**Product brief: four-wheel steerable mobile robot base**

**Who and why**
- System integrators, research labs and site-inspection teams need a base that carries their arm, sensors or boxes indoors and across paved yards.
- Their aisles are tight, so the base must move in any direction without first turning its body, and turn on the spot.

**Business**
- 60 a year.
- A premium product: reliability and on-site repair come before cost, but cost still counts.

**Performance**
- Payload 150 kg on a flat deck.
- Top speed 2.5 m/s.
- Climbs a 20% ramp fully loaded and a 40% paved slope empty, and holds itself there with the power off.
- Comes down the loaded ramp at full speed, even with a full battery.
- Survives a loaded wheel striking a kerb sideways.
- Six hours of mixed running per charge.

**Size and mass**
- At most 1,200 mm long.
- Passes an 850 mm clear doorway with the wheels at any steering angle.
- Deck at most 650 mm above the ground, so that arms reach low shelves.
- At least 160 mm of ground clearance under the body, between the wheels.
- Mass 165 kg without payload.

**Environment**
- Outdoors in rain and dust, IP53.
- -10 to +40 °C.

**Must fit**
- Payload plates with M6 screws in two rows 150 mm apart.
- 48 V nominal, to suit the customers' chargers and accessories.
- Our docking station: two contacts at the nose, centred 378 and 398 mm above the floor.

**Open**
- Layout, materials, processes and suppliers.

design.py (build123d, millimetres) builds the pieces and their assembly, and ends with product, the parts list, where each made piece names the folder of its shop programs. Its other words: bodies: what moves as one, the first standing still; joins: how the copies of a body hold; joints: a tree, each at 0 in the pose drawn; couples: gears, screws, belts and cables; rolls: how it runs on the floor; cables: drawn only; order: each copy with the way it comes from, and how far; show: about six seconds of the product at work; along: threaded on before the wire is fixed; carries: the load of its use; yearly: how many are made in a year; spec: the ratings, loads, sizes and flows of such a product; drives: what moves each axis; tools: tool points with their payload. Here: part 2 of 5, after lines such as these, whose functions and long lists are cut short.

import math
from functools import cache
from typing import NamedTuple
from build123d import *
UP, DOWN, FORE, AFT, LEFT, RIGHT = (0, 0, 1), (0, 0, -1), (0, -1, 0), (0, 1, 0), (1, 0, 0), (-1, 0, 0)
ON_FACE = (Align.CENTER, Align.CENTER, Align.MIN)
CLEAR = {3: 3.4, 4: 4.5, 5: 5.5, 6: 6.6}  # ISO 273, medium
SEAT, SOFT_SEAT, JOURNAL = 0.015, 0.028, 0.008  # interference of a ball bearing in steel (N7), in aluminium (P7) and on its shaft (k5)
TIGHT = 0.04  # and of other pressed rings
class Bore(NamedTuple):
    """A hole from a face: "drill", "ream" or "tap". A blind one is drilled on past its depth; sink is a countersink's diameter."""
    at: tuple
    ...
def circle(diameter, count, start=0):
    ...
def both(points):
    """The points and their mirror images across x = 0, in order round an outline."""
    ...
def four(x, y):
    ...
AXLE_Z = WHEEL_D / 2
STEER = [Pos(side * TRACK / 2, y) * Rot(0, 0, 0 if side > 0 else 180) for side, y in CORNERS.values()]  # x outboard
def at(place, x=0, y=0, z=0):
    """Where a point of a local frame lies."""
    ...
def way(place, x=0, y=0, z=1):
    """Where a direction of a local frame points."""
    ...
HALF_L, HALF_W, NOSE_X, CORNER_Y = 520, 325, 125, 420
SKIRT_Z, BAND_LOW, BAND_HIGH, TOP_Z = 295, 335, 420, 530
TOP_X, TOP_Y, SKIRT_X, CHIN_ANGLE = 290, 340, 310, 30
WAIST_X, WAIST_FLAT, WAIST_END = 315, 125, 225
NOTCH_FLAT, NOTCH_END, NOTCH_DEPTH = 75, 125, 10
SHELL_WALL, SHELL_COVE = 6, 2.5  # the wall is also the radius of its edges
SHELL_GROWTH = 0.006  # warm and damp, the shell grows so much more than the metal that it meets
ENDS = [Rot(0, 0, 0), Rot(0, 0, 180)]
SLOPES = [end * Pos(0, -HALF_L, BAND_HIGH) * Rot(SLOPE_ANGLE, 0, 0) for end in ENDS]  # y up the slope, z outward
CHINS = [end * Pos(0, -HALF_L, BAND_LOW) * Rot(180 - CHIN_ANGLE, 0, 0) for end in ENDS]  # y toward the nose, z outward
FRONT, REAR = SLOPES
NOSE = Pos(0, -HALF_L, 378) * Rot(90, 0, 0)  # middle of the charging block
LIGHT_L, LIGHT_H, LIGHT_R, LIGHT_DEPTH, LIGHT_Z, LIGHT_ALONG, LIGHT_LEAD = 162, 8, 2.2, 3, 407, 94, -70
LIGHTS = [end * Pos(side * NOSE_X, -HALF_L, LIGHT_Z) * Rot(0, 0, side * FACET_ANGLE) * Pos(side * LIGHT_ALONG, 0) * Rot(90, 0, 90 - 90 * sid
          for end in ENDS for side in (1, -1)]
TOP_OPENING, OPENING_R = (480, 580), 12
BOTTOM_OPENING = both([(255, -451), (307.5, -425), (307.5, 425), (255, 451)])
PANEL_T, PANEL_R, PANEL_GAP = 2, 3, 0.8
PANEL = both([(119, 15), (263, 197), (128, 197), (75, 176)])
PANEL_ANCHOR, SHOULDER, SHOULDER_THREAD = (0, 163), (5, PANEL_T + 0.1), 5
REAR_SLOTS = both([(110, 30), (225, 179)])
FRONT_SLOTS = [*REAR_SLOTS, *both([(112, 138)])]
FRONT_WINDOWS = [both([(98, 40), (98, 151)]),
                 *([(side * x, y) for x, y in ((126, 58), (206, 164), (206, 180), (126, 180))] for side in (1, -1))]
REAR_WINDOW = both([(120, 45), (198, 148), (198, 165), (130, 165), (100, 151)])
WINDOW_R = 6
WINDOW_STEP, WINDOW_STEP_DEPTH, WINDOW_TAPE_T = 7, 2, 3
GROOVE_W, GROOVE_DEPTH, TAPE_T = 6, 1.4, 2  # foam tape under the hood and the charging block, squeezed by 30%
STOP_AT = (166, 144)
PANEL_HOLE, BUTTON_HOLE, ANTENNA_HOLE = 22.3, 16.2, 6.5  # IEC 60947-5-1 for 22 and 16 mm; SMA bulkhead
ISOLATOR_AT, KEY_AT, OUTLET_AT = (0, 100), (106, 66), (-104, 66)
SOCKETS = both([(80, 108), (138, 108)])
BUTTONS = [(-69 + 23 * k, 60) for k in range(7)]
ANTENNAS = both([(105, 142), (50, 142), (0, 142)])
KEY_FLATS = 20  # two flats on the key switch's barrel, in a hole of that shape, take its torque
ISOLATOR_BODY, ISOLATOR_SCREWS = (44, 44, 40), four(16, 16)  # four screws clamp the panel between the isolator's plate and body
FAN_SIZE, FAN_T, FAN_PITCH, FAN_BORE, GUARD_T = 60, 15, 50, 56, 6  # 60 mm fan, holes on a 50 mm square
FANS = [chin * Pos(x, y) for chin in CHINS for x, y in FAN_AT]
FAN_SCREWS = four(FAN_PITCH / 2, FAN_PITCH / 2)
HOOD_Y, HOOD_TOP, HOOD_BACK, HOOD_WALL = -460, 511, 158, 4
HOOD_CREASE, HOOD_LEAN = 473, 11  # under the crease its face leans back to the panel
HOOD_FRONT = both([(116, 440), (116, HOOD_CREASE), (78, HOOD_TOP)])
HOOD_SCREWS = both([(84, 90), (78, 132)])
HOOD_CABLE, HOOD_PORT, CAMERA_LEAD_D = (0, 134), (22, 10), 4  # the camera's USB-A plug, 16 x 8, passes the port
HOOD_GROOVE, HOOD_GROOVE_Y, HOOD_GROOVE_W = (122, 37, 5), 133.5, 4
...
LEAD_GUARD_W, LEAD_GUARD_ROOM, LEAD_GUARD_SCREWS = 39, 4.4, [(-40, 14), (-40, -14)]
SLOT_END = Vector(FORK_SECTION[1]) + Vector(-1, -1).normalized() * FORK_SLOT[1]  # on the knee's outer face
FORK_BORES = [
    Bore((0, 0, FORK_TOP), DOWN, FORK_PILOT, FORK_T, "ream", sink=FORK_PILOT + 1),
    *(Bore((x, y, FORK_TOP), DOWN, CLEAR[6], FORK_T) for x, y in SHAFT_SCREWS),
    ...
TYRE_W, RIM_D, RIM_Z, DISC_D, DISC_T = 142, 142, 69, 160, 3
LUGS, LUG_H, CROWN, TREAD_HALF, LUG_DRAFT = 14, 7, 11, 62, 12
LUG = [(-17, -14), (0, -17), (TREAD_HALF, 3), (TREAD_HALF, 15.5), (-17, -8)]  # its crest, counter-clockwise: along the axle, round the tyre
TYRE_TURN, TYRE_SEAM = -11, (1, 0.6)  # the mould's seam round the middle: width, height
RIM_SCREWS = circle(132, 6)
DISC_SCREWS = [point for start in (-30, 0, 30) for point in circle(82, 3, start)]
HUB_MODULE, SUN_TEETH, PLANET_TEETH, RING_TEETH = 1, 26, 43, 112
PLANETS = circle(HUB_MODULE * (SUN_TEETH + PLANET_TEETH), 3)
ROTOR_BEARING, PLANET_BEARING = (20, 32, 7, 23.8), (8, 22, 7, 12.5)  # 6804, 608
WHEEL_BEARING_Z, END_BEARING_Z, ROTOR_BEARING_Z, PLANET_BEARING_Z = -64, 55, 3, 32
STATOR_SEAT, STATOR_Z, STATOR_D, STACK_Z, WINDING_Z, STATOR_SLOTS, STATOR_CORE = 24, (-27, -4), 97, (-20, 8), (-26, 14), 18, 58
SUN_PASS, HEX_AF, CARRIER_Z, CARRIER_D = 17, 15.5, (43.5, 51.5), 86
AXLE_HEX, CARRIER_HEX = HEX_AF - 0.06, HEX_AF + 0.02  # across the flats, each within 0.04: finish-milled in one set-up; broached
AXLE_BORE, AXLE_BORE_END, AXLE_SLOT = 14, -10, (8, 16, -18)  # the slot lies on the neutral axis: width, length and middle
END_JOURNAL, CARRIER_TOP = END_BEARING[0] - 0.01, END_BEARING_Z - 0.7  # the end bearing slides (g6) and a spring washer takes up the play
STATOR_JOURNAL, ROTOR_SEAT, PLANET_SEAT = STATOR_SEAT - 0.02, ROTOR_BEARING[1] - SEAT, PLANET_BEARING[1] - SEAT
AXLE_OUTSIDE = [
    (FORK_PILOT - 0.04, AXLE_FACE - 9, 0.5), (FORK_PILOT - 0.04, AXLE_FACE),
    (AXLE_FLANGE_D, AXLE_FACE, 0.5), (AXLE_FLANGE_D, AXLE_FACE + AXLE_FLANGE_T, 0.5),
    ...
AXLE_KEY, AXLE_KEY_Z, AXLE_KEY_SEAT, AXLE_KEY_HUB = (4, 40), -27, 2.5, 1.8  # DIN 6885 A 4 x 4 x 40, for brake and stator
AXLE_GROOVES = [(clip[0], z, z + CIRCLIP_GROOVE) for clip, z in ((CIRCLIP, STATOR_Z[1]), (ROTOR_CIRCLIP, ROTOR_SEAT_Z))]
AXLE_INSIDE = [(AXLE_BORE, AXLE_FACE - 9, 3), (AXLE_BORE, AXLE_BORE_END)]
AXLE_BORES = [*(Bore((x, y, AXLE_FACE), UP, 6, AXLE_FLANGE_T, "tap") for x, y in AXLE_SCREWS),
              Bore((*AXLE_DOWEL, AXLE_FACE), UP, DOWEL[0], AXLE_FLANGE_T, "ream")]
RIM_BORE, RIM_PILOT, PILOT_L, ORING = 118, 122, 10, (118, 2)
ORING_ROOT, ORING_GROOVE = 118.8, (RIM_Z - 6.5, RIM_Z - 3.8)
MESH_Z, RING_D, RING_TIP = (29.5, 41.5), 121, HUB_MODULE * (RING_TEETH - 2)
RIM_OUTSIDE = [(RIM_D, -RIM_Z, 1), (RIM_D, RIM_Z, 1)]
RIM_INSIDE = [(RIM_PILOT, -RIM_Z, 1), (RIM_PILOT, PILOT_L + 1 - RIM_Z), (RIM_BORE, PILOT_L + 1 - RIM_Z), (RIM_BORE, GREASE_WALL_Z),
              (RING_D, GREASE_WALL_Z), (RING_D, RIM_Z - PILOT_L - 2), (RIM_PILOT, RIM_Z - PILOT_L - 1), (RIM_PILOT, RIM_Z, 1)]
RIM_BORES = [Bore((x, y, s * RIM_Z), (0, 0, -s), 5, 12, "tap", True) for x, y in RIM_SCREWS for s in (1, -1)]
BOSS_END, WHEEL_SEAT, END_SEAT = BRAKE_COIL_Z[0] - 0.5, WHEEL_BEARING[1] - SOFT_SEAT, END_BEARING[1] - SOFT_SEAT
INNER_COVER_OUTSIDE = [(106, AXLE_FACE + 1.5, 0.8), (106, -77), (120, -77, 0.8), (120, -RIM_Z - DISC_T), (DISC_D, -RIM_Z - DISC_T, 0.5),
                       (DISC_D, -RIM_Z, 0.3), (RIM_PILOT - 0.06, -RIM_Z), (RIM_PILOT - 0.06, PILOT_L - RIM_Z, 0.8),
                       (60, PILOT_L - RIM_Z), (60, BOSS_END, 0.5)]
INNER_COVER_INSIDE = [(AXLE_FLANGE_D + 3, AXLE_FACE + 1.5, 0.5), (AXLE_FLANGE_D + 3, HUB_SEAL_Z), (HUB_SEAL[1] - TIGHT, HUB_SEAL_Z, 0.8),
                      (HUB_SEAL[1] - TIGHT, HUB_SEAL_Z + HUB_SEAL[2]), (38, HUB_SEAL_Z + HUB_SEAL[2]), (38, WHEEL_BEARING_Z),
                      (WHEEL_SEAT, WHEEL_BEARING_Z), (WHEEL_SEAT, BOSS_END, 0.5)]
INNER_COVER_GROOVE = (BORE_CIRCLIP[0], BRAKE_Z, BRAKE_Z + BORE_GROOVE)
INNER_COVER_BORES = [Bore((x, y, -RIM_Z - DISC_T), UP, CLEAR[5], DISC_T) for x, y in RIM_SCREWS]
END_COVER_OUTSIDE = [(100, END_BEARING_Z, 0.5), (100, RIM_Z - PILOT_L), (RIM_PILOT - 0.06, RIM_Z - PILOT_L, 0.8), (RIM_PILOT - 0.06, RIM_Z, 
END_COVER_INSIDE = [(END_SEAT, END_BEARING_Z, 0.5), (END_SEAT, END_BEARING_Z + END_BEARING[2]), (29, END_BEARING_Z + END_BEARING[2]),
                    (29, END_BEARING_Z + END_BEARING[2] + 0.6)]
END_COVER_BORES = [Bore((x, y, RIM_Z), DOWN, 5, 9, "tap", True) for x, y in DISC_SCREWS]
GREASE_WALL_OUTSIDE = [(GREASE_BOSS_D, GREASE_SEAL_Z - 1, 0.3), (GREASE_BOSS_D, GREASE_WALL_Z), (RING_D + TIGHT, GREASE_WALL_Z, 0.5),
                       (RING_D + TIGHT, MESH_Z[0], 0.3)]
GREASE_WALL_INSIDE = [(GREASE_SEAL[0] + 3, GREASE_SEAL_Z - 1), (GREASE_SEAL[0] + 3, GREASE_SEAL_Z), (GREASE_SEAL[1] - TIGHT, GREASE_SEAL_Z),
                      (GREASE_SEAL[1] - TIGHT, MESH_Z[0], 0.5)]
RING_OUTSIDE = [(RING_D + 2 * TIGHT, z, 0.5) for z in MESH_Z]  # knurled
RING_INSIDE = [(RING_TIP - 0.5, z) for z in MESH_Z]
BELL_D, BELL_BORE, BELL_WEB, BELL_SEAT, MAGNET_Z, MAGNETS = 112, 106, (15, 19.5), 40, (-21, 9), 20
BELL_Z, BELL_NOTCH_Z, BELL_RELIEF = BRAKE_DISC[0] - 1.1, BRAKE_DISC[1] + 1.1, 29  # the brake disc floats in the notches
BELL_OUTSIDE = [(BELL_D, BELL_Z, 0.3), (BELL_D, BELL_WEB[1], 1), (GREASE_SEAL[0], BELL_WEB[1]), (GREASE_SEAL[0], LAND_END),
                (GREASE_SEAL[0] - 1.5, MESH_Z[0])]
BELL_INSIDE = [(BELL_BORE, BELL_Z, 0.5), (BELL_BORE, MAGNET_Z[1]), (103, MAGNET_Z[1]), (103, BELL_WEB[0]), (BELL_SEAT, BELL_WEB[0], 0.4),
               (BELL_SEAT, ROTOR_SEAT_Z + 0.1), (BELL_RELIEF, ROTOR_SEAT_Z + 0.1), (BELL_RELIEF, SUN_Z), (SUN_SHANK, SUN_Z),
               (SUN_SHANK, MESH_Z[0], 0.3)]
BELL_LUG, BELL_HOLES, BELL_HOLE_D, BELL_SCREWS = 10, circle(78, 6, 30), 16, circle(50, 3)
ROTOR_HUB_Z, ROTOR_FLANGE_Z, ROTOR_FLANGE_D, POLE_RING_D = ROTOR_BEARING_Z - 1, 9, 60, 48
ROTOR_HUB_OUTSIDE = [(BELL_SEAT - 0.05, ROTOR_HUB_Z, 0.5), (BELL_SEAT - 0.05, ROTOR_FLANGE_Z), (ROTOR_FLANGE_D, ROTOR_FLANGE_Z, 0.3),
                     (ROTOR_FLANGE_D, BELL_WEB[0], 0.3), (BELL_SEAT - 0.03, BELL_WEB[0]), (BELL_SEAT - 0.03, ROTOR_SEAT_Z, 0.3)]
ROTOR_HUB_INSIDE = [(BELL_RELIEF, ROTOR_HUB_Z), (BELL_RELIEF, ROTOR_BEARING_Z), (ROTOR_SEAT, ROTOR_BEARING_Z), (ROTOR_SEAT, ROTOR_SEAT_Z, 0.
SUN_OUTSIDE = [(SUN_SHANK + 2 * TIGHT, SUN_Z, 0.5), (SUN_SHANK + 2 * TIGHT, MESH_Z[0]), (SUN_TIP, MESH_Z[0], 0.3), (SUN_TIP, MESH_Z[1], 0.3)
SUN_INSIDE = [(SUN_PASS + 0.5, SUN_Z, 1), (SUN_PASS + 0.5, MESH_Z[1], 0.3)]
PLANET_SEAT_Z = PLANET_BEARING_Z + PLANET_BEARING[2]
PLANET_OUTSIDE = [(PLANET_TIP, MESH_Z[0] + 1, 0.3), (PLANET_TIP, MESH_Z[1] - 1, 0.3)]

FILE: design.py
PLANET_INSIDE = [(PLANET_SEAT, MESH_Z[0] + 1, 0.5), (PLANET_SEAT, PLANET_SEAT_Z), (19, PLANET_SEAT_Z), (19, MESH_Z[1] - 1)]
PIN_JOURNAL, PIN_SHANK = PLANET_BEARING[0] + JOURNAL, PLANET_BEARING[0] + TIGHT
PIN_OUTSIDE = [(PIN_JOURNAL, PLANET_BEARING_Z, 0.3), (PIN_JOURNAL, PLANET_SEAT_Z), (11.5, PLANET_SEAT_Z, 0.2), (11.5, CARRIER_Z[0], 0.2),
               (PIN_SHANK, CARRIER_Z[0]), (PIN_SHANK, CARRIER_Z[1], 0.5)]
CARRIER_OUTSIDE = [(CARRIER_D, CARRIER_Z[0], 0.5), (CARRIER_D, CARRIER_Z[1], 0.5), (26, CARRIER_Z[1]), (26, CARRIER_TOP, 0.3)]
CARRIER_INSIDE = [(HEX_AF, CARRIER_Z[0]), (HEX_AF, CARRIER_TOP)]
CARRIER_BORES = [*(Bore((x, y, CARRIER_Z[0]), UP, 8, CARRIER_Z[1] - CARRIER_Z[0], "ream", sink=9) for x, y in PLANETS),
                 *(Bore((x, y, CARRIER_Z[0]), UP, 16, CARRIER_Z[1] - CARRIER_Z[0]) for x, y in circle(56, 3, 60))]


# ================================================================ features that many pieces share
def chamfered(outside, inside=()):
    """The closed half section (radius, z) of a turned piece, with its chamfers drawn out."""
    back = [*reversed(inside)] if inside else []
    if not inside or inside[-1][1] < outside[-1][1]:
        back = [(0, outside[-1][1]), (0, inside[-1][1] if inside else outside[0][1]), *back]
    corners = [(Vector(p[0] / 2, p[1]), p[2] if len(p) > 2 else 0) for p in (*outside, *back)]
    points = []
    for k, (corner, size) in enumerate(corners):
        neighbours = corners[k - 1][0], corners[(k + 1) % len(corners)][0]
        points += [corner + (other - corner).normalized() * size for other in neighbours] if size else [corner]
    return [(p.X, p.Y) for p in points]


def turned(outside, inside=(), mode=Mode.ADD):
    """Revolves a half section about Z."""
    with BuildSketch(Plane.XZ) as section:
        Polygon(*chamfered(outside, inside), align=None)
    revolve(section.sketch, Axis.Z, mode=mode)


def ring(bore, outside, z0, z1, mode=Mode.ADD):
    turned([(outside, z0), (outside, z1)], [(bore, z0), (bore, z1)] if bore else (), mode)


@cache
def cutter(hole):
    """What a drill, tap or reamer takes out, along +Z from the origin."""
    r, core = hole.d / 2, hole.drill / 2
    mouth = [(hole.sink / 2, 0), (r, hole.sink / 2 - r)] if hole.sink else [(r, 0)]
    point = [(core, hole.depth), (core, hole.drilled), (0, hole.drilled + 0.6 * core)] if hole.blind else [(0, hole.depth)]
    corners = dict.fromkeys([(0, 0), *mouth, (r, hole.depth), *point])
    return Solid.revolve(Face(Wire.make_polygon([(x, 0, z) for x, z in corners])), 360, Axis.Z)


def drill(holes):
    add([Plane(hole.at, z_dir=hole.along) * cutter(hole._replace(at=0, along=0)) for hole in holes], mode=Mode.SUBTRACT)


def outline(points, radius=0, grow=0):
    """A polygon with rounded corners, grown or shrunk all round."""
    with BuildSketch(mode=Mode.PRIVATE) as shape:
        Polygon(*(points if sum(a[0] * b[1] - a[1] * b[0] for a, b in zip(points, [*points[1:], points[0]])) > 0 else points[::-1]), align=None)
        if grow:
            offset(amount=grow, kind=Kind.INTERSECTION)
        if radius:
            fillet(shape.vertices(), radius)
    return shape.sketch


def band(middle, width):
    """A groove or a gasket of this width along the edge of a shape."""
    with BuildSketch(mode=Mode.PRIVATE) as shape:
        add(offset(middle, width / 2, mode=Mode.PRIVATE))
        add(offset(middle, -width / 2, mode=Mode.PRIVATE), mode=Mode.SUBTRACT)
    return shape.sketch


def rounded(size, y=0):
    with BuildSketch(Pos(0, y), mode=Mode.PRIVATE) as shape:
        RectangleRounded(*size)
    return shape.sketch


def folded(points, thickness, radius):
    """The section of a bent sheet. The points run along one face with the metal on their left (on their right if thickness is negative)."""
    line = [Vector(p) for p in points]
    runs = [(b - a).normalized() for a, b in zip(line, line[1:])]
    sides = [Vector(-run.Y, run.X) for run in runs]
    other = [p + (a + b) * (thickness / (1 + a.dot(b))) for p, a, b in zip(line, [sides[0], *sides], [*sides, sides[-1]])]
    with BuildSketch(mode=Mode.PRIVATE) as shape:
        Polygon(*line, *reversed(other), align=None)
        for k, (a, b) in enumerate(zip(runs, runs[1:]), 1):
            outer, inner = (line[k], other[k]) if a.cross(b).Z * thickness > 0 else (other[k], line[k])
            fillet(shape.vertices().sort_by_distance(inner)[0], radius)
            fillet(shape.vertices().sort_by_distance(outer)[0], radius + abs(thickness))
    return shape.sketch


def tooth_points(module, count, backlash, addendum=1, dedendum=1.25):
    """For each tooth of a 20 degree involute gear, the first on +X: root, three points up the flank, and the same down the other."""
    pitch, angle = module * count / 2, math.radians(20)
    base, tip, root = pitch * math.cos(angle), pitch + addendum * module, pitch - dedendum * module

    def half(r):
        roll = math.acos(min(base / r, 1))
        return (math.pi / 2 - backlash / module) / count + math.tan(angle) - angle - math.tan(roll) + roll

    start = max(base, root + 0.3 * module)
    flank = [(root, half(start) + 0.15 * module / root), *((r, half(r)) for r in (start, (start + tip) / 2, tip))]
    tooth = [*((r, -a) for r, a in flank), *reversed(flank)]
    return [[(r * math.cos(a + 2 * math.pi * k / count), r * math.sin(a + 2 * math.pi * k / count)) for r, a in tooth] for k in range(count)]


def gear_outline(*sizes):
    teeth, edges = tooth_points(*sizes), []
    for tooth, following in zip(teeth, [*teeth[1:], teeth[0]]):
        edges += [Edge.make_line(*tooth[:2]), Edge.make_three_point_arc(*tooth[1:4]), Edge.make_line(*tooth[3:5]),
                  Edge.make_three_point_arc(*tooth[4:7]), Edge.make_line(*tooth[6:]), Edge.make_line(tooth[7], following[0])]
    return Face(Wire(edges))


def hobbed(module, count, z0, z1):
    """Cuts the tooth gaps into a blank."""
    gaps = Face(Wire.make_circle(module * (count + 6) / 2), [gear_outline(module, count, BACKLASH, 1.1).outer_wire()])
    extrude(Plane.XY.offset(z0) * gaps, z1 - z0, dir=UP, mode=Mode.SUBTRACT)


def keyway(width, reach, z0, z1):
    """From the axis toward +X, or toward -X if the reach is negative."""
    with Locations((reach / 2, 0, z0)):
        Box(abs(reach), width, z1 - z0, align=ON_FACE, mode=Mode.SUBTRACT)


# ================================================================ shell and what it carries
def facets(inset):
    """The flat-faced body of the shell, so far inside its skin."""
    nose, corner, top = (NOSE_X, HALF_L, BAND_HIGH), (HALF_W, CORNER_Y, BAND_HIGH), (TOP_X, TOP_Y, TOP_Z)
    chin = HALF_L - (BAND_LOW - SKIRT_Z) / math.tan(math.radians(CHIN_ANGLE))
    quarter = [(nose, corner, (HALF_W, CORNER_Y, BAND_LOW)), (nose, corner, top), (nose, (0, HALF_L, BAND_HIGH), top),
               (corner, (HALF_W, 0, BAND_HIGH), top),
               ((NOSE_X, HALF_L, BAND_LOW), (0, HALF_L, BAND_LOW), (0, chin, SKIRT_Z)),
               ((HALF_W, CORNER_Y, BAND_LOW), (HALF_W, 0, BAND_LOW), (SKIRT_X, 0, SKIRT_Z))]
    with BuildPart(mode=Mode.PRIVATE) as body:
        with Locations((0, 0, SKIRT_Z + inset)):
            Box(2 * (HALF_W - inset), 2 * (HALF_L - inset), TOP_Z - SKIRT_Z - 2 * inset, align=ON_FACE)
        for points in quarter:
            for sx, sy in four(1, 1):
                a, b, c = (Vector(x * sx, y * sy, z) for x, y, z in points)
                normal = (b - a).cross(c - a).normalized()
                normal *= math.copysign(1, normal.dot(a - Vector(0, 0, BAND_HIGH - 20)))
                split(bisect_by=Plane(a - normal * inset, z_dir=normal), keep=Keep.BOTTOM)
    return body.part


def hollows(grow):
    """The waist in each side and the notch at each end of the top, so much deeper."""
    rise, run = HALF_W - WAIST_X, WAIST_END - WAIST_FLAT
    with BuildPart(mode=Mode.PRIVATE) as waist:
        with BuildSketch(Plane.XY.offset(SKIRT_Z - 10)):
            Polygon((WAIST_X - grow, WAIST_FLAT), (WAIST_X - grow, -WAIST_FLAT), (HALF_W + rise - grow, -WAIST_END - run),
                    (HALF_W + rise - grow, WAIST_END + run), align=None)
        extrude(amount=TOP_Z - SKIRT_Z)
    with BuildPart(mode=Mode.PRIVATE) as notch:
        with BuildSketch(Plane.XZ.offset(DECK_Y)):
            Polygon(*both([(NOTCH_FLAT, TOP_Z - NOTCH_DEPTH), (2 * NOTCH_END - NOTCH_FLAT, TOP_Z + NOTCH_DEPTH),
                           (2 * NOTCH_END - NOTCH_FLAT, TOP_Z + 2 * NOTCH_DEPTH)]), align=None)
        extrude(amount=HALF_L - DECK_Y)
        split(bisect_by=Plane((0, -DECK_Y, TOP_Z), z_dir=(0, -1, 1.5)))  # the notch's back is a ramp
        if grow:
            offset(amount=grow + 0.5)  # the powder lies a little thicker round the notch
    return [end * body.part for body in (waist, notch) for end in ENDS]


@cache
def shell_skin():
    """The shell's outside, as one solid with rounded edges."""
    with BuildPart(mode=Mode.PRIVATE) as skin:
        add(facets(SHELL_WALL))
        offset(amount=SHELL_WALL)
        add(hollows(0), mode=Mode.SUBTRACT)
    return skin.part


@cache
def shell_room():
    with BuildPart(mode=Mode.PRIVATE) as room:
        add(facets(SHELL_WALL + SHELL_COVE))
        offset(amount=SHELL_COVE)
        add(hollows(SHELL_WALL), mode=Mode.SUBTRACT)
    return room.part


def through_shell(place, points, d):
    return [Bore(at(place, x, y), way(place, z=-1), d, SHELL_WALL) for x, y in points]


SHELL_BORES = {
    "front": through_shell(FRONT, [PANEL_ANCHOR, *FRONT_SLOTS], 5),
    "rear": through_shell(REAR, [PANEL_ANCHOR, *REAR_SLOTS], 5),
    "nose": through_shell(NOSE, BLOCK_SCREWS, 5),
    "front chin": [hole for fan in FANS[:2] for hole in through_shell(fan, FAN_SCREWS, CLEAR[4])],
    "rear chin": [hole for fan in FANS[2:] for hole in through_shell(fan, FAN_SCREWS, CLEAR[4])],
    **{f"light {k}": through_shell(light, [(LIGHT_LEAD, 0)], 5) for k, light in enumerate(LIGHTS, 1)},
}


def round_boss(margin):
    """The outline of the charging block's boss, so much larger all round."""
    return rounded((BLOCK_BOSS[0] + 2 * margin, BLOCK_BOSS[1] + 2 * margin, BLOCK_R + margin), BLOCK_BOSS_Y)


def round_window(window, margin):
    """The outline of a window under a panel, so much larger all round."""
    return outline(window, WINDOW_R + margin, margin)


def spacer_slots():
    return [Pos(x, y, TOP_Z) * SlotOverall(SPACER_SLOT_L, CORNER_SLOT_W if x and y else SPACER_SLOT_W, rotation=math.degrees(math.atan2(y, x)))
            for x, y in FRAME_NUTS]


def make_shell():
    slots = spacer_slots()
    with BuildPart() as shell:
        add(shell_skin())
        add(shell_room(), mode=Mode.SUBTRACT)
        with BuildSketch(Plane.XY.offset(TOP_Z)):
            RectangleRounded(*TOP_OPENING, OPENING_R)
        extrude(amount=-SHELL_WALL, mode=Mode.SUBTRACT)
        for slot in slots:
            extrude(slot, -SHELL_WALL, mode=Mode.SUBTRACT)
        extrude(Plane.XY.offset(SKIRT_Z) * outline(BOTTOM_OPENING, OPENING_R), 2.5 * SHELL_WALL, mode=Mode.SUBTRACT)
        for slope, windows in zip(SLOPES, (FRONT_WINDOWS, [REAR_WINDOW])):
            extrude(slope * outline(PANEL, PANEL_R + PANEL_GAP, PANEL_GAP), -PANEL_T, mode=Mode.SUBTRACT)
            for window in windows:
                extrude(slope * round_window(window, WINDOW_STEP), -PANEL_T - WINDOW_STEP_DEPTH, mode=Mode.SUBTRACT)
                extrude(slope * round_window(window, 0), -SHELL_WALL, mode=Mode.SUBTRACT)
        with BuildSketch(*LIGHTS):
            RectangleRounded(LIGHT_L, LIGHT_H, LIGHT_R)
        extrude(amount=-LIGHT_DEPTH, mode=Mode.SUBTRACT)
        with BuildSketch(*FANS):
            Circle(FAN_BORE / 2)
        extrude(amount=-SHELL_WALL, mode=Mode.SUBTRACT)
        extrude(NOSE * round_boss(0.5), -SHELL_WALL, mode=Mode.SUBTRACT)
        drill([hole for holes in SHELL_BORES.values() for hole in holes])
    return shell.part


def panel(slots, holes, flatted=()):
    width = SHOULDER[0] + 0.2
    with BuildPart() as plate:
        with BuildSketch():
            add(outline(PANEL, PANEL_R))
            for points, d in [([PANEL_ANCHOR], CLEAR[4]), *holes]:
                with Locations(*points):
                    Circle(d / 2, mode=Mode.SUBTRACT)
            for x, y in slots:
                reach = Vector(x, y) - Vector(PANEL_ANCHOR)
                with Locations((x, y)):
                    SlotOverall(width + 2 * SHELL_GROWTH * reach.length, width, rotation=math.degrees(math.atan2(reach.Y, reach.X)),
                                mode=Mode.SUBTRACT)
            for x, y in flatted:
                with Locations(*((x + s * (KEY_FLATS + 0.2 + 2) / 2, y) for s in (1, -1))):
                    Rectangle(2, PANEL_HOLE)
        extrude(amount=-PANEL_T)
    return plate.part


def make_front_panel():
    return panel(FRONT_SLOTS, [([STOP_AT], PANEL_HOLE), (HOOD_SCREWS, CLEAR[3]), ([HOOD_CABLE], 26)])


def make_rear_panel():
    return panel(REAR_SLOTS, [([(-STOP_AT[0], STOP_AT[1]), ISOLATOR_AT, KEY_AT, OUTLET_AT, *SOCKETS], PANEL_HOLE),
                              ([(ISOLATOR_AT[0] + x, ISOLATOR_AT[1] + y) for x, y in ISOLATOR_SCREWS], CLEAR[3]),
                              (BUTTONS, BUTTON_HOLE), (ANTENNAS, ANTENNA_HOLE)], flatted=[KEY_AT])


def camera_body(grow):
    """The camera along -Z from its face, tapered at the back."""
    with BuildPart(mode=Mode.PRIVATE) as body:
        with BuildSketch(Plane.XY.offset(10 * grow)):
            SlotOverall(CAMERA_W + 2 * grow, CAMERA_H + 2 * grow)
        extrude(amount=-CAMERA_D - 10 * grow)
        chamfer(body.edges().group_by(Axis.Z)[0], CAMERA_TAPER)
    return body.part


def make_camera_hood():
    with BuildPart() as hood:
        extrude(Plane.XZ.offset(-HOOD_Y) * outline(HOOD_FRONT, 3), -120)
        chamfer(hood.faces().sort_by(Axis.Y)[0].edges(), 1)
        split(bisect_by=Plane((0, HOOD_Y, HOOD_CREASE), z_dir=(0, 1, math.tan(math.radians(HOOD_LEAN)))))
        split(bisect_by=Plane(FRONT).offset(1))
        split(bisect_by=Plane(at(FRONT, y=HOOD_BACK), z_dir=way(FRONT, 0, -1, 0)))
        extrude(hood.faces().sort_by(Axis((0, 0, 0), way(FRONT)))[0], 1)  # a square foot in place of feather edges
        add(CAMERA * camera_body(0.5), mode=Mode.SUBTRACT)
        extrude(Plane.YZ * outline(HOOD_ROOM), HOOD_ROOM_W / 2, both=True, mode=Mode.SUBTRACT)
        drill([Bore(at(CAMERA, x, y, -CAMERA_D), AFT, CLEAR[3], HOOD_WALL) for x, y in CAMERA_SCREWS])
        with BuildSketch(CAMERA * Pos(0, 0, -CAMERA_D)):
            SlotOverall(*HOOD_PORT)
        extrude(amount=-HOOD_WALL, mode=Mode.SUBTRACT)
        extrude(FRONT * band(rounded(HOOD_GROOVE, HOOD_GROOVE_Y), HOOD_GROOVE_W), GROOVE_DEPTH, mode=Mode.SUBTRACT)
        drill([Bore(at(FRONT, x, y), way(FRONT), 4, 5) for x, y in HOOD_SCREWS])
    return hood.part


def make_charging_block():
    with BuildPart() as block:
        with BuildSketch():
            RectangleRounded(BLOCK_W, BLOCK_H, BLOCK_R)
        extrude(amount=BLOCK_T)
        chamfer(block.edges().group_by(Axis.Z)[-1], 1)
        extrude(round_boss(0), -BLOCK_BOSS_T)
        extrude(band(round_boss(GROOVE_W / 2), GROOVE_W), GROOVE_DEPTH, mode=Mode.SUBTRACT)
        with BuildSketch(Plane.XY.offset(BLOCK_T)):
            with Locations(*STRIPS):
                RectangleRounded(STRIP_L + 0.2, STRIP_H + 0.2, STRIP_R + 0.1)
        extrude(amount=STRIP_Z - BLOCK_T, mode=Mode.SUBTRACT)
        with BuildSketch(Pos(0, BLOCK_SLOT_Y, BLOCK_T)):
            RectangleRounded(*BLOCK_SLOT[:2], 1.2)
        extrude(amount=-BLOCK_SLOT[2], mode=Mode.SUBTRACT)
        drill(BLOCK_SINKS)
        drill(BLOCK_BORES)
    return block.part


BLOCK_SINKS = [Bore((x, y, BLOCK_T), DOWN, 9, 2.5) for x, y in BLOCK_SCREWS]
BLOCK_BORES = [*(Bore((x, y, BLOCK_T), DOWN, CLEAR[4], BLOCK_T) for x, y in BLOCK_SCREWS),
               *(Bore((x, y, STRIP_Z), DOWN, SLEEVE_D + 0.3, BLOCK_BOSS_T + STRIP_Z) for x, _ in STRIP_SCREWS for _, y in STRIPS),
               *(Bore((x, y, STRIP_Z), DOWN, POST_D + 0.5, BLOCK_BOSS_T + STRIP_Z) for x, y in STRIPS)]
POST_L = STRIP_Z - POST_Z
STRIP_BORES = [Bore((x, y, 0), UP, 4, 6.5, "tap", True) for x, y in STRIP_SCREWS]
POST_BORES = [Bore((0, 0, -POST_L), UP, 5, 10, "tap", True)]

def make_charging_strip():
    with BuildPart() as strip:
        with BuildSketch():
            RectangleRounded(STRIP_L, STRIP_H, STRIP_R)
        extrude(amount=STRIP_T)
        ring(0, POST_D, -POST_L, 0)
        drill([*STRIP_BORES, *POST_BORES])
    return strip.part


def make_lidar_hanger():
    with BuildPart() as hanger:
        with BuildSketch(Pos(0, sum(HANGER_Y) / 2, HANGER_Z)):
            RectangleRounded(HANGER_W, HANGER_Y[1] - HANGER_Y[0], 2)
        extrude(amount=BAND_LOW - HANGER_Z)
        split(bisect_by=Plane(CHINS[0]).offset(HANGER_GAP))
        with Locations(*((s * HANGER_SLIT, HANGER_Y[0], HANGER_SLIT_Z) for s in (1, -1))):
            Box(2, 5, BAND_LOW - HANGER_SLIT_Z, align=ON_FACE, mode=Mode.SUBTRACT)
        for start, top in ((HANGER_Y[1], SKIRT_Z - HANGER_GAP), (HANGER_PAD_Y[0], FLOOR_Z)):  # its tail, over the lidar
            with Locations((0, (start + HANGER_PAD_Y[1]) / 2, HANGER_Z)):
                Box(LIDAR_W, HANGER_PAD_Y[1] - start, top - HANGER_Z, align=ON_FACE)
        drill([Bore((x, y, FLOOR_Z), DOWN, 5, 10) for x, y in HANGER_SCREWS])
        drill([Bore((x, y, HANGER_Z), UP, 5, 10) for x, y in LIDAR_SCREWS])
    return hanger.part


# ================================================================ deck
def hatch_outline(side, grow=0):
    return outline([(side * x, y) for x, y in HATCH], HATCH_R + grow, grow)


def make_deck():
    rise = DECK_Z - TOP_Z - DECK_BAND
    with BuildPart() as deck:
        for plane, half, angle, length, mode in ((Plane.XZ, DECK_X, DECK_SIDE_ANGLE, DECK_Y, Mode.ADD),
                                                 (Plane.YZ, DECK_Y, DECK_END_ANGLE, DECK_X, Mode.INTERSECT)):
            with BuildSketch(plane):
                Polygon(*both([(half, DECK_FOOT), (half, TOP_Z + DECK_BAND), (half - rise / math.tan(math.radians(angle)), DECK_Z)]), align=None)
            extrude(amount=length, both=True, mode=mode)
        for side in (1, -1):
            extrude(Plane.XY.offset(DECK_Z) * hatch_outline(side, HATCH_GAP), HATCH_SEAT_Z - DECK_Z, mode=Mode.SUBTRACT)
            extrude(Plane.XY.offset(HATCH_SEAT_Z) * hatch_outline(side, -GASKET_INSET), -GASKET_STEP, mode=Mode.SUBTRACT)
            extrude(Plane.XY.offset(DECK_Z) * hatch_outline(side, -HATCH_LEDGE), TOP_Z - DECK_Z, mode=Mode.SUBTRACT)
        for pocket in DECK_POCKETS:
            extrude(Plane.XY.offset(TOP_Z) * outline(pocket, DECK_POCKET_R), DECK_Z - DECK_SKIN - TOP_Z, mode=Mode.SUBTRACT)
        extrude(Plane.XY.offset(DECK_FOOT) * band(rounded(DECK_GROOVE), GROOVE_W), DECK_GROOVE_DEPTH, mode=Mode.SUBTRACT)
        drill([Bore((x, y, DECK_FOOT), UP, *SHELL_SCREW_ROOM) for x, y in SHELL_SCREWS])
        drill(DECK_SINKS)
        drill(DECK_BORES)
    return deck.part


def hatch_bores(side):
    return [Bore((side * x, y, HATCH_T), DOWN, CLEAR[4], HATCH_T, sink=9) for x, y in HATCH_SCREWS]  # ISO 10642 M4


def hatch(side, holes=True):
    with BuildPart() as lid:
        with BuildSketch():
            add(hatch_outline(side))
            with Locations((side * PULL_AT[0], PULL_AT[1])):
                RectangleRounded(PULL_CUP[0] + 0.4, PULL_CUP[1] + 0.4, 2, mode=Mode.SUBTRACT)
        extrude(amount=HATCH_T)
        if holes:
            drill(hatch_bores(side))
    return lid.part


def make_hatch_gasket():
    """The left one; turned over, it serves the right hatch."""
    with BuildPart() as gasket:
        with BuildSketch():
            add(hatch_outline(1, -GASKET_INSET - 0.3))
            add(hatch_outline(1, -HATCH_LEDGE), mode=Mode.SUBTRACT)
        extrude(amount=GASKET_T)
    return gasket.part


def make_left_hatch():
    return hatch(1)


def make_right_hatch():
    return hatch(-1)


# ================================================================ chassis
def floor_outline():
    return outline(BOTTOM_OPENING, OPENING_R - FLOOR_GAP, -FLOOR_GAP)


def make_floor_plate(holes=True):
    with BuildPart() as floor:
        with BuildSketch(Plane.XY.offset(FLOOR_Z)):
            add(floor_outline())
            with Locations((0, BATTERY_Y)):
                RectangleRounded(BATTERY[0] + 2 * BATTERY_GAP, BATTERY[1] + 2 * BATTERY_GAP, OPENING_R, mode=Mode.SUBTRACT)
            with Locations(*STEER):
                Circle(HOUSING_SPIGOT / 2 + 0.2, mode=Mode.SUBTRACT)
            for y, width, length in FLOOR_WINDOWS:
                add(rounded((width, length, OPENING_R), y), mode=Mode.SUBTRACT)
            for place, d in ((INLET_AT, INLET_HOLE), (LIDAR_LEAD, LIDAR_LEAD_D), (LIDAR_DATA, LIDAR_DATA_D)):
                with Locations(place):
                    Circle(d / 2, mode=Mode.SUBTRACT)
            for place, size in AIR_OPENINGS:
                with Locations(*both([place])):
                    RectangleRounded(*size, AIR_R, mode=Mode.SUBTRACT)
            with Locations(*both([(FLOOR_X, y) for y in WALL_TABS])):
                Rectangle(2 * SHEET_T + TAB_PLAY, TAB_L + TAB_PLAY, mode=Mode.SUBTRACT)
            with Locations(*((x, s * (BULKHEAD_Y + (TAB_SLOT - TAB_PLAY) / 2)) for x in BULKHEAD_TABS for s in (1, -1))):
                Rectangle(TAB_L + TAB_PLAY, TAB_SLOT, mode=Mode.SUBTRACT)
            with Locations(*four(RIB_X + (TAB_SLOT - TAB_PLAY - SHEET_T) / 2, RIB_TAB)):
                Rectangle(TAB_SLOT, TAB_L + TAB_PLAY, mode=Mode.SUBTRACT)
        extrude(amount=FLOOR_T)
        if holes:
            drill(FLOOR_BORES)
    return floor.part


def tabbed(points, tabs):
    """An outline that stands on the floor plate, with tabs into it."""
    with BuildSketch(mode=Mode.PRIVATE) as shape:
        add(outline(points))
        with Locations(*((along, FLOOR_TOP) for along in tabs)):
            Rectangle(TAB_L, 2 * TAB_H)
    return shape.sketch


def make_side_wall():
    with BuildPart() as wall:
        extrude(Plane.XZ * folded(WALL_SECTION, SHEET_T, BEND_R), HALF_L, both=True)
        with BuildSketch(Plane.YZ):
            add(tabbed(WALL_OUTLINE, WALL_TABS))
            with Locations(*WALL_WINDOWS):
                RectangleRounded(*WALL_WINDOW, 15, mode=Mode.SUBTRACT)
        extrude(amount=HALF_W, mode=Mode.INTERSECT)
        drill([Bore((x, y, FRAME_TOP), DOWN, CLINCH_HOLE, SHEET_T) for x, y in FRAME_NUTS if x > 0])
    return wall.part


def make_bulkhead():
    with BuildPart() as wall:
        extrude(Plane.YZ * folded(BULKHEAD_SECTION, -SHEET_T, BEND_R), HALF_W, both=True)
        with BuildSketch(Plane.XZ):
            add(tabbed(BULKHEAD_OUTLINE, BULKHEAD_TABS))
            add(rounded(BULKHEAD_WINDOW, WINDOW_Z), mode=Mode.SUBTRACT)
            with Locations(*both([(SIDE_WINDOW_X, WINDOW_Z)])):
                RectangleRounded(*SIDE_WINDOW, mode=Mode.SUBTRACT)
        extrude(amount=-HALF_L, mode=Mode.INTERSECT)
        drill([Bore((x, y, FRAME_TOP), DOWN, CLINCH_HOLE, SHEET_T) for x, y in DECK_SCREWS if x == 0 and y > 0])
    return wall.part


def make_rib():
    with BuildPart() as rib:
        extrude(Plane.YZ * tabbed(RIB, [RIB_TAB]), SHEET_T / 2, both=True)
    return rib.part


def make_belly_pan():
    with BuildPart() as pan:
        extrude(Plane.YZ * folded(BELLY_SECTION, BELLY_T, BEND_R), BELLY_X - BELLY_T, both=True)
        with BuildSketch(BELLY_FACE):
            with Locations(*GROMMETS):
                SlotOverall(*GROMMET, rotation=90)
        extrude(amount=-BELLY_T, mode=Mode.SUBTRACT)
        drill([Bore((x, y, BELLY_Z), UP, CLEAR[5], BELLY_T) for x, y in SKID_SCREWS])  # wide, so that the skid can swell in the sun
    return pan.part


def make_left_belly_side():
    with BuildPart() as side:
        extrude(Plane.XZ * folded(BELLY_SIDE_SECTION, -BELLY_T, BEND_R), HALF_L, both=True)
        extrude(Plane.YZ * outline(BELLY_SECTION), HALF_W, mode=Mode.INTERSECT)
        extrude(Pos(DUCT_X, AIR_IN_Y, BELLY_TOP) * rounded(FAN_PLATE_ROOM), -BELLY_T, mode=Mode.SUBTRACT)
        drill([Bore((x, y, BELLY_TOP), DOWN, CLEAR[6], BELLY_T) for x, y in BELLY_SCREWS])
    return side.part


def make_right_belly_side():
    with BuildPart() as side:
        add(make_left_belly_side())
        mirror(about=Plane.YZ, mode=Mode.REPLACE)
    return side.part


SKID_BORES = [Bore((x, y, BELLY_Z), DOWN, 4, SKID_T, "tap") for x, y in SKID_SCREWS]


def make_skid_plate(holes=True):
    with BuildPart() as skid:
        with BuildSketch(Pos(0, sum(SKID_Y) / 2, CLEARANCE)):
            RectangleRounded(2 * BELLY_X, SKID_Y[1] - SKID_Y[0], 4)
        extrude(amount=SKID_T)
        if holes:
            drill(SKID_BORES)
    return skid.part


def make_battery_strap():
    with BuildPart() as strap:
        extrude(Plane.XZ * folded(STRAP_SECTION, -STRAP_T, STRAP_T), STRAP_W / 2, both=True)
        drill([Bore((s * STRAP_SCREW_X, 0, FLOOR_TOP), UP, CLEAR[6], STRAP_T) for s in (1, -1)])
    return strap.part


def make_battery_stop():
    with BuildPart() as stop:
        extrude(Plane.XZ * folded(BATTERY_STOP, -BELLY_T, BELLY_T), BATTERY_STOP_L / 2, both=True)
    return stop.part


def make_battery_mat():
    with BuildPart() as mat:
        with BuildSketch():
            RectangleRounded(*BATTERY[:2], 8)
        extrude(amount=MAT_T)
    return mat.part


def make_duct_roof():
    with BuildPart() as roof:
        extrude(Plane.YZ * folded(DUCT_SECTION, -DUCT_T, BEND_R), DUCT_W / 2, both=True)
        drill([*(Bore((x, y, DUCT_GAP), UP, DUCT_STANDOFF_D, DUCT_T) for x, y in DUCT_SCREWS),
               Bore((0, DUCT_GROMMET_Y, DUCT_H), UP, DUCT_GROMMET_D, DUCT_T)])
    return roof.part


def make_duct_side():
    with BuildPart() as side:
        extrude(Plane.YZ * outline(DUCT_SIDE, 1), DUCT_T / 2, both=True)
    return side.part


def make_baffle():
    (rear, mouth), half, wall = BAFFLE_X, BAFFLE_L / 2, BAFFLE_H - DUCT_T
    with BuildPart() as baffle:
        extrude(Plane.YZ.offset(mouth) * folded(both([(half, 0), (half, -BAFFLE_H)]), DUCT_T, DUCT_T), mouth - rear - DUCT_T, dir=RIGHT)
        extrude(Plane.XZ * folded([(rear, 0), (rear, -BAFFLE_H), (0, -BAFFLE_H)], -DUCT_T, DUCT_T), half - DUCT_T, both=True)
        with BuildSketch():  # above the bends, the walls reach into the corners
            with Locations((rear - DUCT_T / 2, 0)):
                Rectangle(DUCT_T, BAFFLE_L - 2 * BAFFLE_GAP)
            with Locations(*((rear, s * (half + DUCT_T / 2)) for s in (1, -1))):
                Rectangle(2 * DUCT_T, DUCT_T)
        extrude(amount=-wall)
        drill([Bore((x, y, -BAFFLE_H), DOWN, d, DUCT_T) for d, points in ((CLEAR[4], BAFFLE_POSTS), (MAT_STUD[0], MAT_STUDS)) for x, y in points])
    return baffle.part


def make_fan_plate(holes=True):
    with BuildPart() as plate:
        with BuildSketch(Plane.XY.offset(-FAN_PLATE_T / 2)):
            add(rounded((*FAN_PLATE, 2), AIR_IN_Y))
            with Locations((0, DUCT_FAN_Y)):
                Circle(FAN_BORE / 2, mode=Mode.SUBTRACT)
            with Locations((BAFFLE_X[0], DUCT_FAN_Y)):  # the hole ends at the baffle's back
                Rectangle(10, FAN_BORE, align=(Align.MAX, Align.CENTER))
            with Locations(*((x, AIR_IN_Y + y) for x, y in BAFFLE_POSTS)):
                Circle(CLEAR[4] / 2, mode=Mode.SUBTRACT)
            with Locations((0, FAN_PLUG_Y)):
                Circle(FAN_PLUG_FOOT / 2 + 0.1, mode=Mode.SUBTRACT)
        extrude(amount=FAN_PLATE_T)
        if holes:
            drill(FAN_PLATE_BORES)
    return plate.part


def make_tray(holes=True):
    with BuildPart() as tray:
        with BuildSketch(Plane.XY.offset(TRAY_Z)):
            RectangleRounded(*TRAY, 10)
            with Locations(*PILLARS):
                Circle(CLEAR[6] / 2, mode=Mode.SUBTRACT)
            with Locations(BATTERY_SOCKET_AT):
                RectangleRounded(*SOCKET_WINDOW, mode=Mode.SUBTRACT)
            with Locations(INLET_AT):
                Circle(TRAY_BUSH_D / 2, mode=Mode.SUBTRACT)
        extrude(amount=TRAY_T)
        if holes:
            drill(TRAY_BORES)
    return tray.part


def board(size, holes):
    with BuildPart() as card:
        with BuildSketch():
            Rectangle(*size)
            with Locations(*holes):
                Circle(BOARD_HOLE / 2, mode=Mode.SUBTRACT)
        extrude(amount=BOARD_T)
    return card.part


def make_power_board():
    with BuildPart() as power:
        add(board(POWER_BOARD, POWER_BOARD_HOLES))
        drill([Bore((x, y, 0), UP, FUSE_PEG, BOARD_T) for x, y in POWER_FUSES.values()])
    return power.part


def make_light_board():
    return board(LIGHT_BOARD, LIGHT_BOARD_HOLES)


# ================================================================ steering
def make_steering_housing():
    with BuildPart() as housing:
        turned(HOUSING_OUTSIDE, HOUSING_INSIDE)
        ring(HOUSING_GROOVE[0], HOUSING_D + 1, *HOUSING_GROOVE[1:], Mode.SUBTRACT)
        drill(HOUSING_SINKS)
        drill(HOUSING_BORES)
    return housing.part


def keyseat():
    with BuildSketch(Plane.YZ.offset(TAPER_BEARING[0] / 2 - KEY_SEAT), mode=Mode.PRIVATE) as seat:
        with Locations((0, KEY_Z)):
            SlotOverall(KEY[2], KEY[0] - KEY_TIGHT, rotation=90)
    return seat.sketch


def tab_slot():
    with BuildSketch(Plane.YZ.offset(TAB_SLOT_DEPTH - TAPER_BEARING[0] / 2), mode=Mode.PRIVATE) as slot:
        with Locations((0, TAB_SLOT_Z)):
            SlotOverall(*TAB_SLOT_SIZE, rotation=90)
    return slot.sketch


def make_steering_shaft():
    with BuildPart() as shaft:
        turned(SHAFT_OUTSIDE, SHAFT_INSIDE)
        extrude(keyseat(), KEY_SEAT, mode=Mode.SUBTRACT)
        extrude(tab_slot(), -TAB_SLOT_DEPTH, mode=Mode.SUBTRACT)
        drill(SHAFT_BORES)
    return shaft.part


def make_bearing_spacer():
    with BuildPart() as spacer:
        turned(SPACER_OUTSIDE, SPACER_INSIDE)
    return spacer.part


GEAR_BORES = [*(Bore((x, y, GEAR_Z[1]), DOWN, GEAR_HOLE_D, GEAR_Z[1] - GEAR_Z[0]) for x, y in GEAR_HOLES),
              Bore((-STOP_R, 0, GEAR_Z[1]), DOWN, 6, GEAR_Z[1] - GEAR_Z[0], "tap")]


def make_steering_gear():
    with BuildPart() as gear:
        turned(GEAR_OUTSIDE, GEAR_INSIDE)
        hobbed(STEER_MODULE, STEER_TEETH, *GEAR_Z)
        keyway(KEY[0], TAPER_BEARING[0] / 2 + KEY_HUB, HOUSING_TOP, GEAR_TOP)
        drill(GEAR_BORES)
    return gear.part


def make_steering_pinion():
    with BuildPart() as pinion:
        turned(PINION_OUTSIDE, PINION_INSIDE)
        hobbed(STEER_MODULE, PINION_TEETH, *PINION_Z)
        keyway(PINION_KEYWAY, MOTOR_KEY[1], *PINION_Z)
    return pinion.part


def case_room():
    """Two round chambers, for the gear and the pinion."""
    with BuildSketch(mode=Mode.PRIVATE) as room:
        Circle(CASE_GEAR_D / 2)
        with Locations((PINION_X, 0)):
            Circle(CASE_PINION_D / 2)
    return room.sketch


def make_gear_case():
    with BuildPart() as case:
        extrude(Plane.XY.offset(FLOOR_TOP) * outline(CASE, CASE_R), CASE_TOP - FLOOR_TOP)
        extrude(Plane.XY.offset(FLOOR_TOP) * case_room(), CASE_ROOF - FLOOR_TOP, dir=UP, mode=Mode.SUBTRACT)
        ring(0, TOWER_D, CASE_TOP, TOWER_TOP)
        ring(0, TOWER_BORE, CASE_ROOF, TOWER_ROOF, Mode.SUBTRACT)
        drill([Bore((0, 0, TOWER_TOP), DOWN, CASE_SHAFT_D, TOWER_TOP - TOWER_ROOF, sink=CASE_SHAFT_D + 1),
               Bore((PINION_X, 0, CASE_TOP), DOWN, MOTOR_PILOT, CASE_TOP - CASE_ROOF, sink=MOTOR_PILOT + 1)])
        drill(CASE_BORES)
    return case.part


def make_fork(holes=True):
    with BuildPart() as fork:
        extrude(Plane.XZ * folded(FORK_SECTION, FORK_T, FORK_BEND_R), FORK_W / 2, both=True)
        fillet(fork.edges().filter_by(Axis.Z).group_by(Axis.X)[-1], FORK_TIP_R)
        with BuildSketch(Plane.YZ.offset(LEG_X)):
            with Locations((0, AXLE_Z)):
                Rectangle(FORK_W + 2, FORK_W / 2 + 1, align=(Align.CENTER, Align.MAX))
                Circle(FORK_W / 2, mode=Mode.SUBTRACT)
        extrude(amount=FORK_T, mode=Mode.SUBTRACT)
        (start, _, width), square = FORK_SLOT, Vector(1, -1).normalized()
        slot = [Vector(start, FORK_TOP + FORK_T), SLOT_END - square * FORK_T, SLOT_END + square * 2 * FORK_T, Vector(start, FORK_UNDER - FORK_T)]
        extrude(Plane.XZ * outline([(p.X, p.Y) for p in slot]), width / 2, both=True, mode=Mode.SUBTRACT)
        if holes:
            drill(FORK_BORES)
    return fork.part


def make_fork_gusset(holes=True):
    with BuildPart() as gusset:
        with BuildSketch(Plane.XZ) as plate:
            Polygon(*GUSSET, align=None)
            for corner in GUSSET:
                fillet(plate.vertices().sort_by_distance(corner)[0], GUSSET_KNEE_R if corner in GUSSET[5:7] else GUSSET_R)
        extrude(amount=GUSSET_T / 2, both=True)
        if holes:
            drill(GUSSET_BORES)
    return gusset.part

def make_cable_cover():
    with BuildPart() as cover:
        extrude(Plane.XZ * outline(COVER), COVER_W / 2, both=True)
        fillet(cover.edges().filter_by(Axis.X).group_by(Axis.Z)[0], COVER_W / 2 - 4)
        fillet(cover.faces().sort_by(Axis.X)[0].edges().sort_by(Axis.Z)[:-1], COVER_BLEND)
        inner, roof = COVER_X + COVER_WALL, FORK_TOP - 1 - COVER_WALL
        channel = [(LEG_X + 1, AXLE_Z - 12), (LEG_X + KNEE, roof), (COVER[3][0] + 1, roof), (inner, COVER[4][1] - 1), (inner, AXLE_Z - 12)]
        extrude(Plane.XZ * outline(channel), COVER_CHANNEL / 2, both=True, mode=Mode.SUBTRACT)
        with Locations(((COVER[3][0] + FORK_SLOT[0]) / 2, 0, roof)):  # a tongue shuts the fork's slot
            Box(FORK_SLOT[0] - COVER[3][0] - 2, FORK_SLOT[2] - 1, COVER_WALL, align=ON_FACE)
        length, gap = COUPLER_RIB
        with Locations(*((CHANNEL_X, s * (COVER_CHANNEL + gap) / 4, z) for s in (1, -1)
                         for z in (COUPLER_Z[0] - length / 2 - 0.2, COUPLER_Z[2] + length / 2 + 0.2))):
            Box(LEG_X - inner, (COVER_CHANNEL - gap) / 2, length)
        with BuildSketch(Plane.YZ.offset(LEG_X - COVER_FOOT)):
            with Locations(*((y + math.copysign(4, y), z) for y, z in COVER_SCREWS)):
                SlotCenterToCenter(8, COVER_SINK)
        extrude(amount=COVER_X - LEG_X, mode=Mode.SUBTRACT)
        drill([Bore((LEG_X, y, z), RIGHT, CLEAR[4], COVER_FOOT) for y, z in COVER_SCREWS])
    return cover.part


def make_lead_guard():
    """Holds the hub's leads up against the fork, and keeps stones off them."""
    foot, floor = LEAD_GUARD[-1][1], FORK_UNDER - LEAD_GUARD_ROOM
    with BuildPart() as guard:
        extrude(Plane.XZ * outline(LEAD_GUARD), LEAD_GUARD_W / 2, both=True)
        with Locations((LEG_X / 2, 0, floor)):
            Box(-LEG_X, COVER_CHANNEL, LEAD_GUARD_ROOM, align=ON_FACE, mode=Mode.SUBTRACT)
        with Locations((min(SHAFT_SCREWS)[0], 0, floor)):  # room for two of the fork's screws
            Box(12, LEAD_GUARD_W, LEAD_GUARD_ROOM, align=ON_FACE, mode=Mode.SUBTRACT)
        drill([Bore((x, y, foot), UP, CLEAR[4], FORK_UNDER - foot, sink=9) for x, y in LEAD_GUARD_SCREWS])
    return guard.part


# ================================================================ wheel
def axle_hexagon():
    with BuildSketch(mode=Mode.PRIVATE) as hexagon:
        RegularPolygon(AXLE_HEX / 2, 6, major_radius=False)
    return hexagon.sketch


def axle_slot():
    """Where the leads leave the bore."""
    with BuildSketch(Plane.XZ, mode=Mode.PRIVATE) as slot:
        with Locations((0, AXLE_SLOT[2])):
            SlotOverall(AXLE_SLOT[1], AXLE_SLOT[0], rotation=90)
    return slot.sketch


def axle_keyseat():
    with BuildSketch(Plane.YZ.offset(AXLE_KEY_SEAT - STATOR_SEAT / 2), mode=Mode.PRIVATE) as seat:
        with Locations((0, AXLE_KEY_Z)):
            SlotOverall(AXLE_KEY[1], AXLE_KEY[0], rotation=90)
    return seat.sketch


def make_axle():
    with BuildPart() as axle:
        turned(AXLE_OUTSIDE, AXLE_INSIDE)
        for root, z0, z1 in AXLE_GROOVES:
            ring(root, STATOR_SEAT + 1, z0, z1, Mode.SUBTRACT)
        with BuildSketch(Plane.XY.offset(CARRIER_Z[0])):
            Circle(SUN_PASS)
            add(axle_hexagon(), mode=Mode.SUBTRACT)
        extrude(amount=CARRIER_TOP - CARRIER_Z[0], mode=Mode.SUBTRACT)
        extrude(axle_slot(), STATOR_SEAT, mode=Mode.SUBTRACT)
        extrude(axle_keyseat(), -AXLE_KEY[0], mode=Mode.SUBTRACT)
        drill(AXLE_BORES)
    return axle.part


def make_inner_cover():
    with BuildPart() as cover:
        turned(INNER_COVER_OUTSIDE, INNER_COVER_INSIDE)
        ring(ORING_ROOT, RIM_PILOT + 1, -ORING_GROOVE[1], -ORING_GROOVE[0], Mode.SUBTRACT)
        ring(WHEEL_SEAT - 1, *INNER_COVER_GROOVE, Mode.SUBTRACT)
        drill(INNER_COVER_BORES)
    return cover.part


def make_end_cover():
    with BuildPart() as cover:
        turned(END_COVER_OUTSIDE, END_COVER_INSIDE)
        ring(ORING_ROOT, RIM_PILOT + 1, *ORING_GROOVE, Mode.SUBTRACT)
        drill(END_COVER_BORES)
    return cover.part


def make_grease_wall():
    with BuildPart() as wall:
        turned(GREASE_WALL_OUTSIDE, GREASE_WALL_INSIDE)
    return wall.part


def make_rim():
    with BuildPart() as rim:
        turned(RIM_OUTSIDE, RIM_INSIDE)
        drill(RIM_BORES)
    return rim.part


def make_hub_disc():
    with BuildPart() as disc:
        with BuildSketch():
            Circle(DISC_D / 2)
            with Locations(*RIM_SCREWS, *DISC_SCREWS):
                Circle(CLEAR[5] / 2, mode=Mode.SUBTRACT)
        extrude(amount=DISC_T)
    return disc.part


BELL_BORES = [Bore((x, y, BELL_WEB[1]), DOWN, BELL_HOLE_D, BELL_WEB[1] - BELL_WEB[0]) for x, y in BELL_HOLES]
BELL_SINKS = [Bore((x, y, BELL_WEB[1]), DOWN, CLEAR[4], BELL_WEB[1] - BELL_WEB[0], sink=9) for x, y in BELL_SCREWS]  # flush under the grease wall
ROTOR_HUB_BORES = [Bore((x, y, BELL_WEB[0]), DOWN, 4, BELL_WEB[0] - ROTOR_FLANGE_Z, "tap") for x, y in BELL_SCREWS]


def make_rotor_hub():
    with BuildPart() as hub:
        turned(ROTOR_HUB_OUTSIDE, ROTOR_HUB_INSIDE)
        drill(ROTOR_HUB_BORES)
    return hub.part


def make_rotor_bell():
    with BuildPart() as bell:
        turned(BELL_OUTSIDE, BELL_INSIDE)
        with Locations((0, 0, BELL_Z)):  # four notches centre and drive the brake disc
            for turn in (0, 90):
                Box(BELL_D + 2, BELL_LUG, BELL_NOTCH_Z - BELL_Z, rotation=(0, 0, turn), align=ON_FACE, mode=Mode.SUBTRACT)
        drill([*BELL_BORES, *BELL_SINKS])
    return bell.part


def make_sun_gear():
    with BuildPart() as sun:
        turned(SUN_OUTSIDE, SUN_INSIDE)
        hobbed(HUB_MODULE, SUN_TEETH, *MESH_Z)
    return sun.part


def make_planet_gear():
    with BuildPart() as planet:
        turned(PLANET_OUTSIDE, PLANET_INSIDE)
        hobbed(HUB_MODULE, PLANET_TEETH, *MESH_Z)
    return planet.part


RING_GAPS = (HUB_MODULE, RING_TEETH, -BACKLASH, 1.25, 1)


def make_ring_gear():
    with BuildPart() as gear:
        turned(RING_OUTSIDE, RING_INSIDE)
        extrude(Plane.XY.offset(MESH_Z[0]) * gear_outline(*RING_GAPS), MESH_Z[1] - MESH_Z[0], dir=UP, mode=Mode.SUBTRACT)
    return gear.part


def make_planet_pin():
    with BuildPart() as pin:
        turned(PIN_OUTSIDE)
    return pin.part


def make_planet_carrier():
    with BuildPart() as carrier:
        turned(CARRIER_OUTSIDE, CARRIER_INSIDE)
        with BuildSketch(Plane.XY.offset(CARRIER_Z[0])):
            RegularPolygon(CARRIER_HEX / 2, 6, major_radius=False)
        extrude(amount=CARRIER_TOP - CARRIER_Z[0], mode=Mode.SUBTRACT)
        drill(CARRIER_BORES)
    return carrier.part


def tyre_body(radius, shoulder):
    """The tyre turned smooth, with this radius at its crown and this half width at its shoulder."""
    seat, side, bore = DISC_D / 2 + 0.5, TYRE_W / 2, RIM_D / 2 + 0.05
    with BuildPart(mode=Mode.PRIVATE) as body:
        with BuildSketch(Plane.XZ):
            with BuildLine():
                ThreePointArc((radius - CROWN, -shoulder), (radius, 0), (radius - CROWN, shoulder))
                for s in (1, -1):
                    RadiusArc((radius - CROWN, s * shoulder), (seat + 5, s * side), -s * 45)
                    Polyline((seat + 5, s * side), (seat + 0.5, s * side), (seat, s * RIM_Z), (bore, s * RIM_Z))
                Line((bore, -RIM_Z), (bore, RIM_Z))
            make_face()
        revolve(axis=Axis.Z)
    return body.part


@cache
def make_tyre():
    crest = [Vector(AXLE_Z, -round_tyre, along) for along, round_tyre in LUG]
    with BuildPart(mode=Mode.PRIVATE) as lug:
        add(Rot(0, 0, 180) * tyre_body(AXLE_Z, TREAD_HALF + 4))
        split(bisect_by=Plane.YZ.offset(AXLE_Z - CROWN - 2 * LUG_H))
        for a, b in zip(crest, [*crest[1:], crest[0]]):
            flank = (b - a).cross(Vector(LEFT)).normalized() + Vector(LEFT) * math.tan(math.radians(LUG_DRAFT)) * (a.Z < TREAD_HALF or b.Z < TREAD_HALF)
            split(bisect_by=Plane(a, z_dir=flank), keep=Keep.BOTTOM)
    lugs = [lug.part, Rot(0, 0, 180 / LUGS) * lug.part.mirror(Plane.XY)]
    with BuildPart() as tyre:
        add(tyre_body(AXLE_Z - LUG_H, TREAD_HALF + 2))
        ring(RIM_D + 10, 2 * (AXLE_Z - LUG_H + TYRE_SEAM[1]), -TYRE_SEAM[0] / 2, TYRE_SEAM[0] / 2)
        add([Rot(0, 0, 360 * k / LUGS) * one for one in lugs for k in range(LUGS)])
    return tyre.part


# ================================================================ bought: fasteners, bearings and seals
HEADS = {"ISO4762": {3: (5.5, 3, 2.5), 4: (7, 4, 3), 5: (8.5, 5, 4), 6: (10, 6, 5)},
         "ISO7380": {3: (5.7, 1.65, 2), 4: (7.6, 2.2, 2.5), 5: (9.5, 2.75, 3), 6: (10.5, 3.3, 4)},
         "ISO10642": {4: (8.96, 2.48, 2.5)}}  # head, height, key
SCREWS = {
    "Panel screw": ("ISO7380", 4, 6), "Hood screw": ("ISO7380", 3, 6), "Camera screw": ("ISO7380", 3, 8), "Block screw": ("ISO7380", 4, 8),
    "Strip screw": ("ISO4762", 4, 10), "Lug screw": ("ISO4762", 5, 10), "Shell screw": ("ISO7380", 6, 16),
    "Fan screw": ("ISO10642", 4, 35), "Hanger screw": ("ISO7380", 4, 16), "Lidar screw": ("ISO4762", 4, 30), "Deck screw": ("ISO4762", 6, 25),
    "Hatch screw": ("ISO10642", 4, 12),
    "Belly screw": ("ISO4762", 6, 12), "Skid screw": ("ISO7380", 4, 10), "Inlet screw": ("ISO4762", 4, 16), "Strap screw": ("ISO4762", 6, 10),
    "Tray screw": ("ISO4762", 6, 12),
    "Ear screw": ("ISO4762", 4, 8), "Rail screw": ("ISO7380", 4, 6), "Board screw": ("ISO7380", 3, 6), "Housing screw": ("ISO4762", 6, 20),
    "Case screw": ("ISO4762", 5, 16),
    "Stop screw": ("ISO4762", 6, 8), "Dog screw": ("ISO4762", 6, 10), "Index pin": ("ISO4762", 6, 20), "Pinion screw": ("ISO4762", 4, 10),
    "Bell screw": ("ISO10642", 4, 10), "Guard screw": ("ISO10642", 4, 12), "Resistor screw": ("ISO7380", 4, 25),
    "Duct screw": ("ISO7380", 4, 12), "Duct fan screw": ("ISO7380", 4, 30), "Baffle screw": ("ISO7380", 4, 8), "Isolator screw": ("ISO7380", 3, 16),
    "Motor screw": ("ISO4762", 4, 12), "Encoder screw": ("ISO4762", 3, 16), "Fork screw": ("ISO7380", 6, 20),
    "Axle screw": ("ISO7380", 6, 16), "Cover screw": ("ISO4762", 4, 12), "Inner rim screw": ("ISO7380", 5, 12),
    "Outer rim screw": ("ISO7380", 5, 12), "Disc screw": ("ISO7380", 5, 10),
}
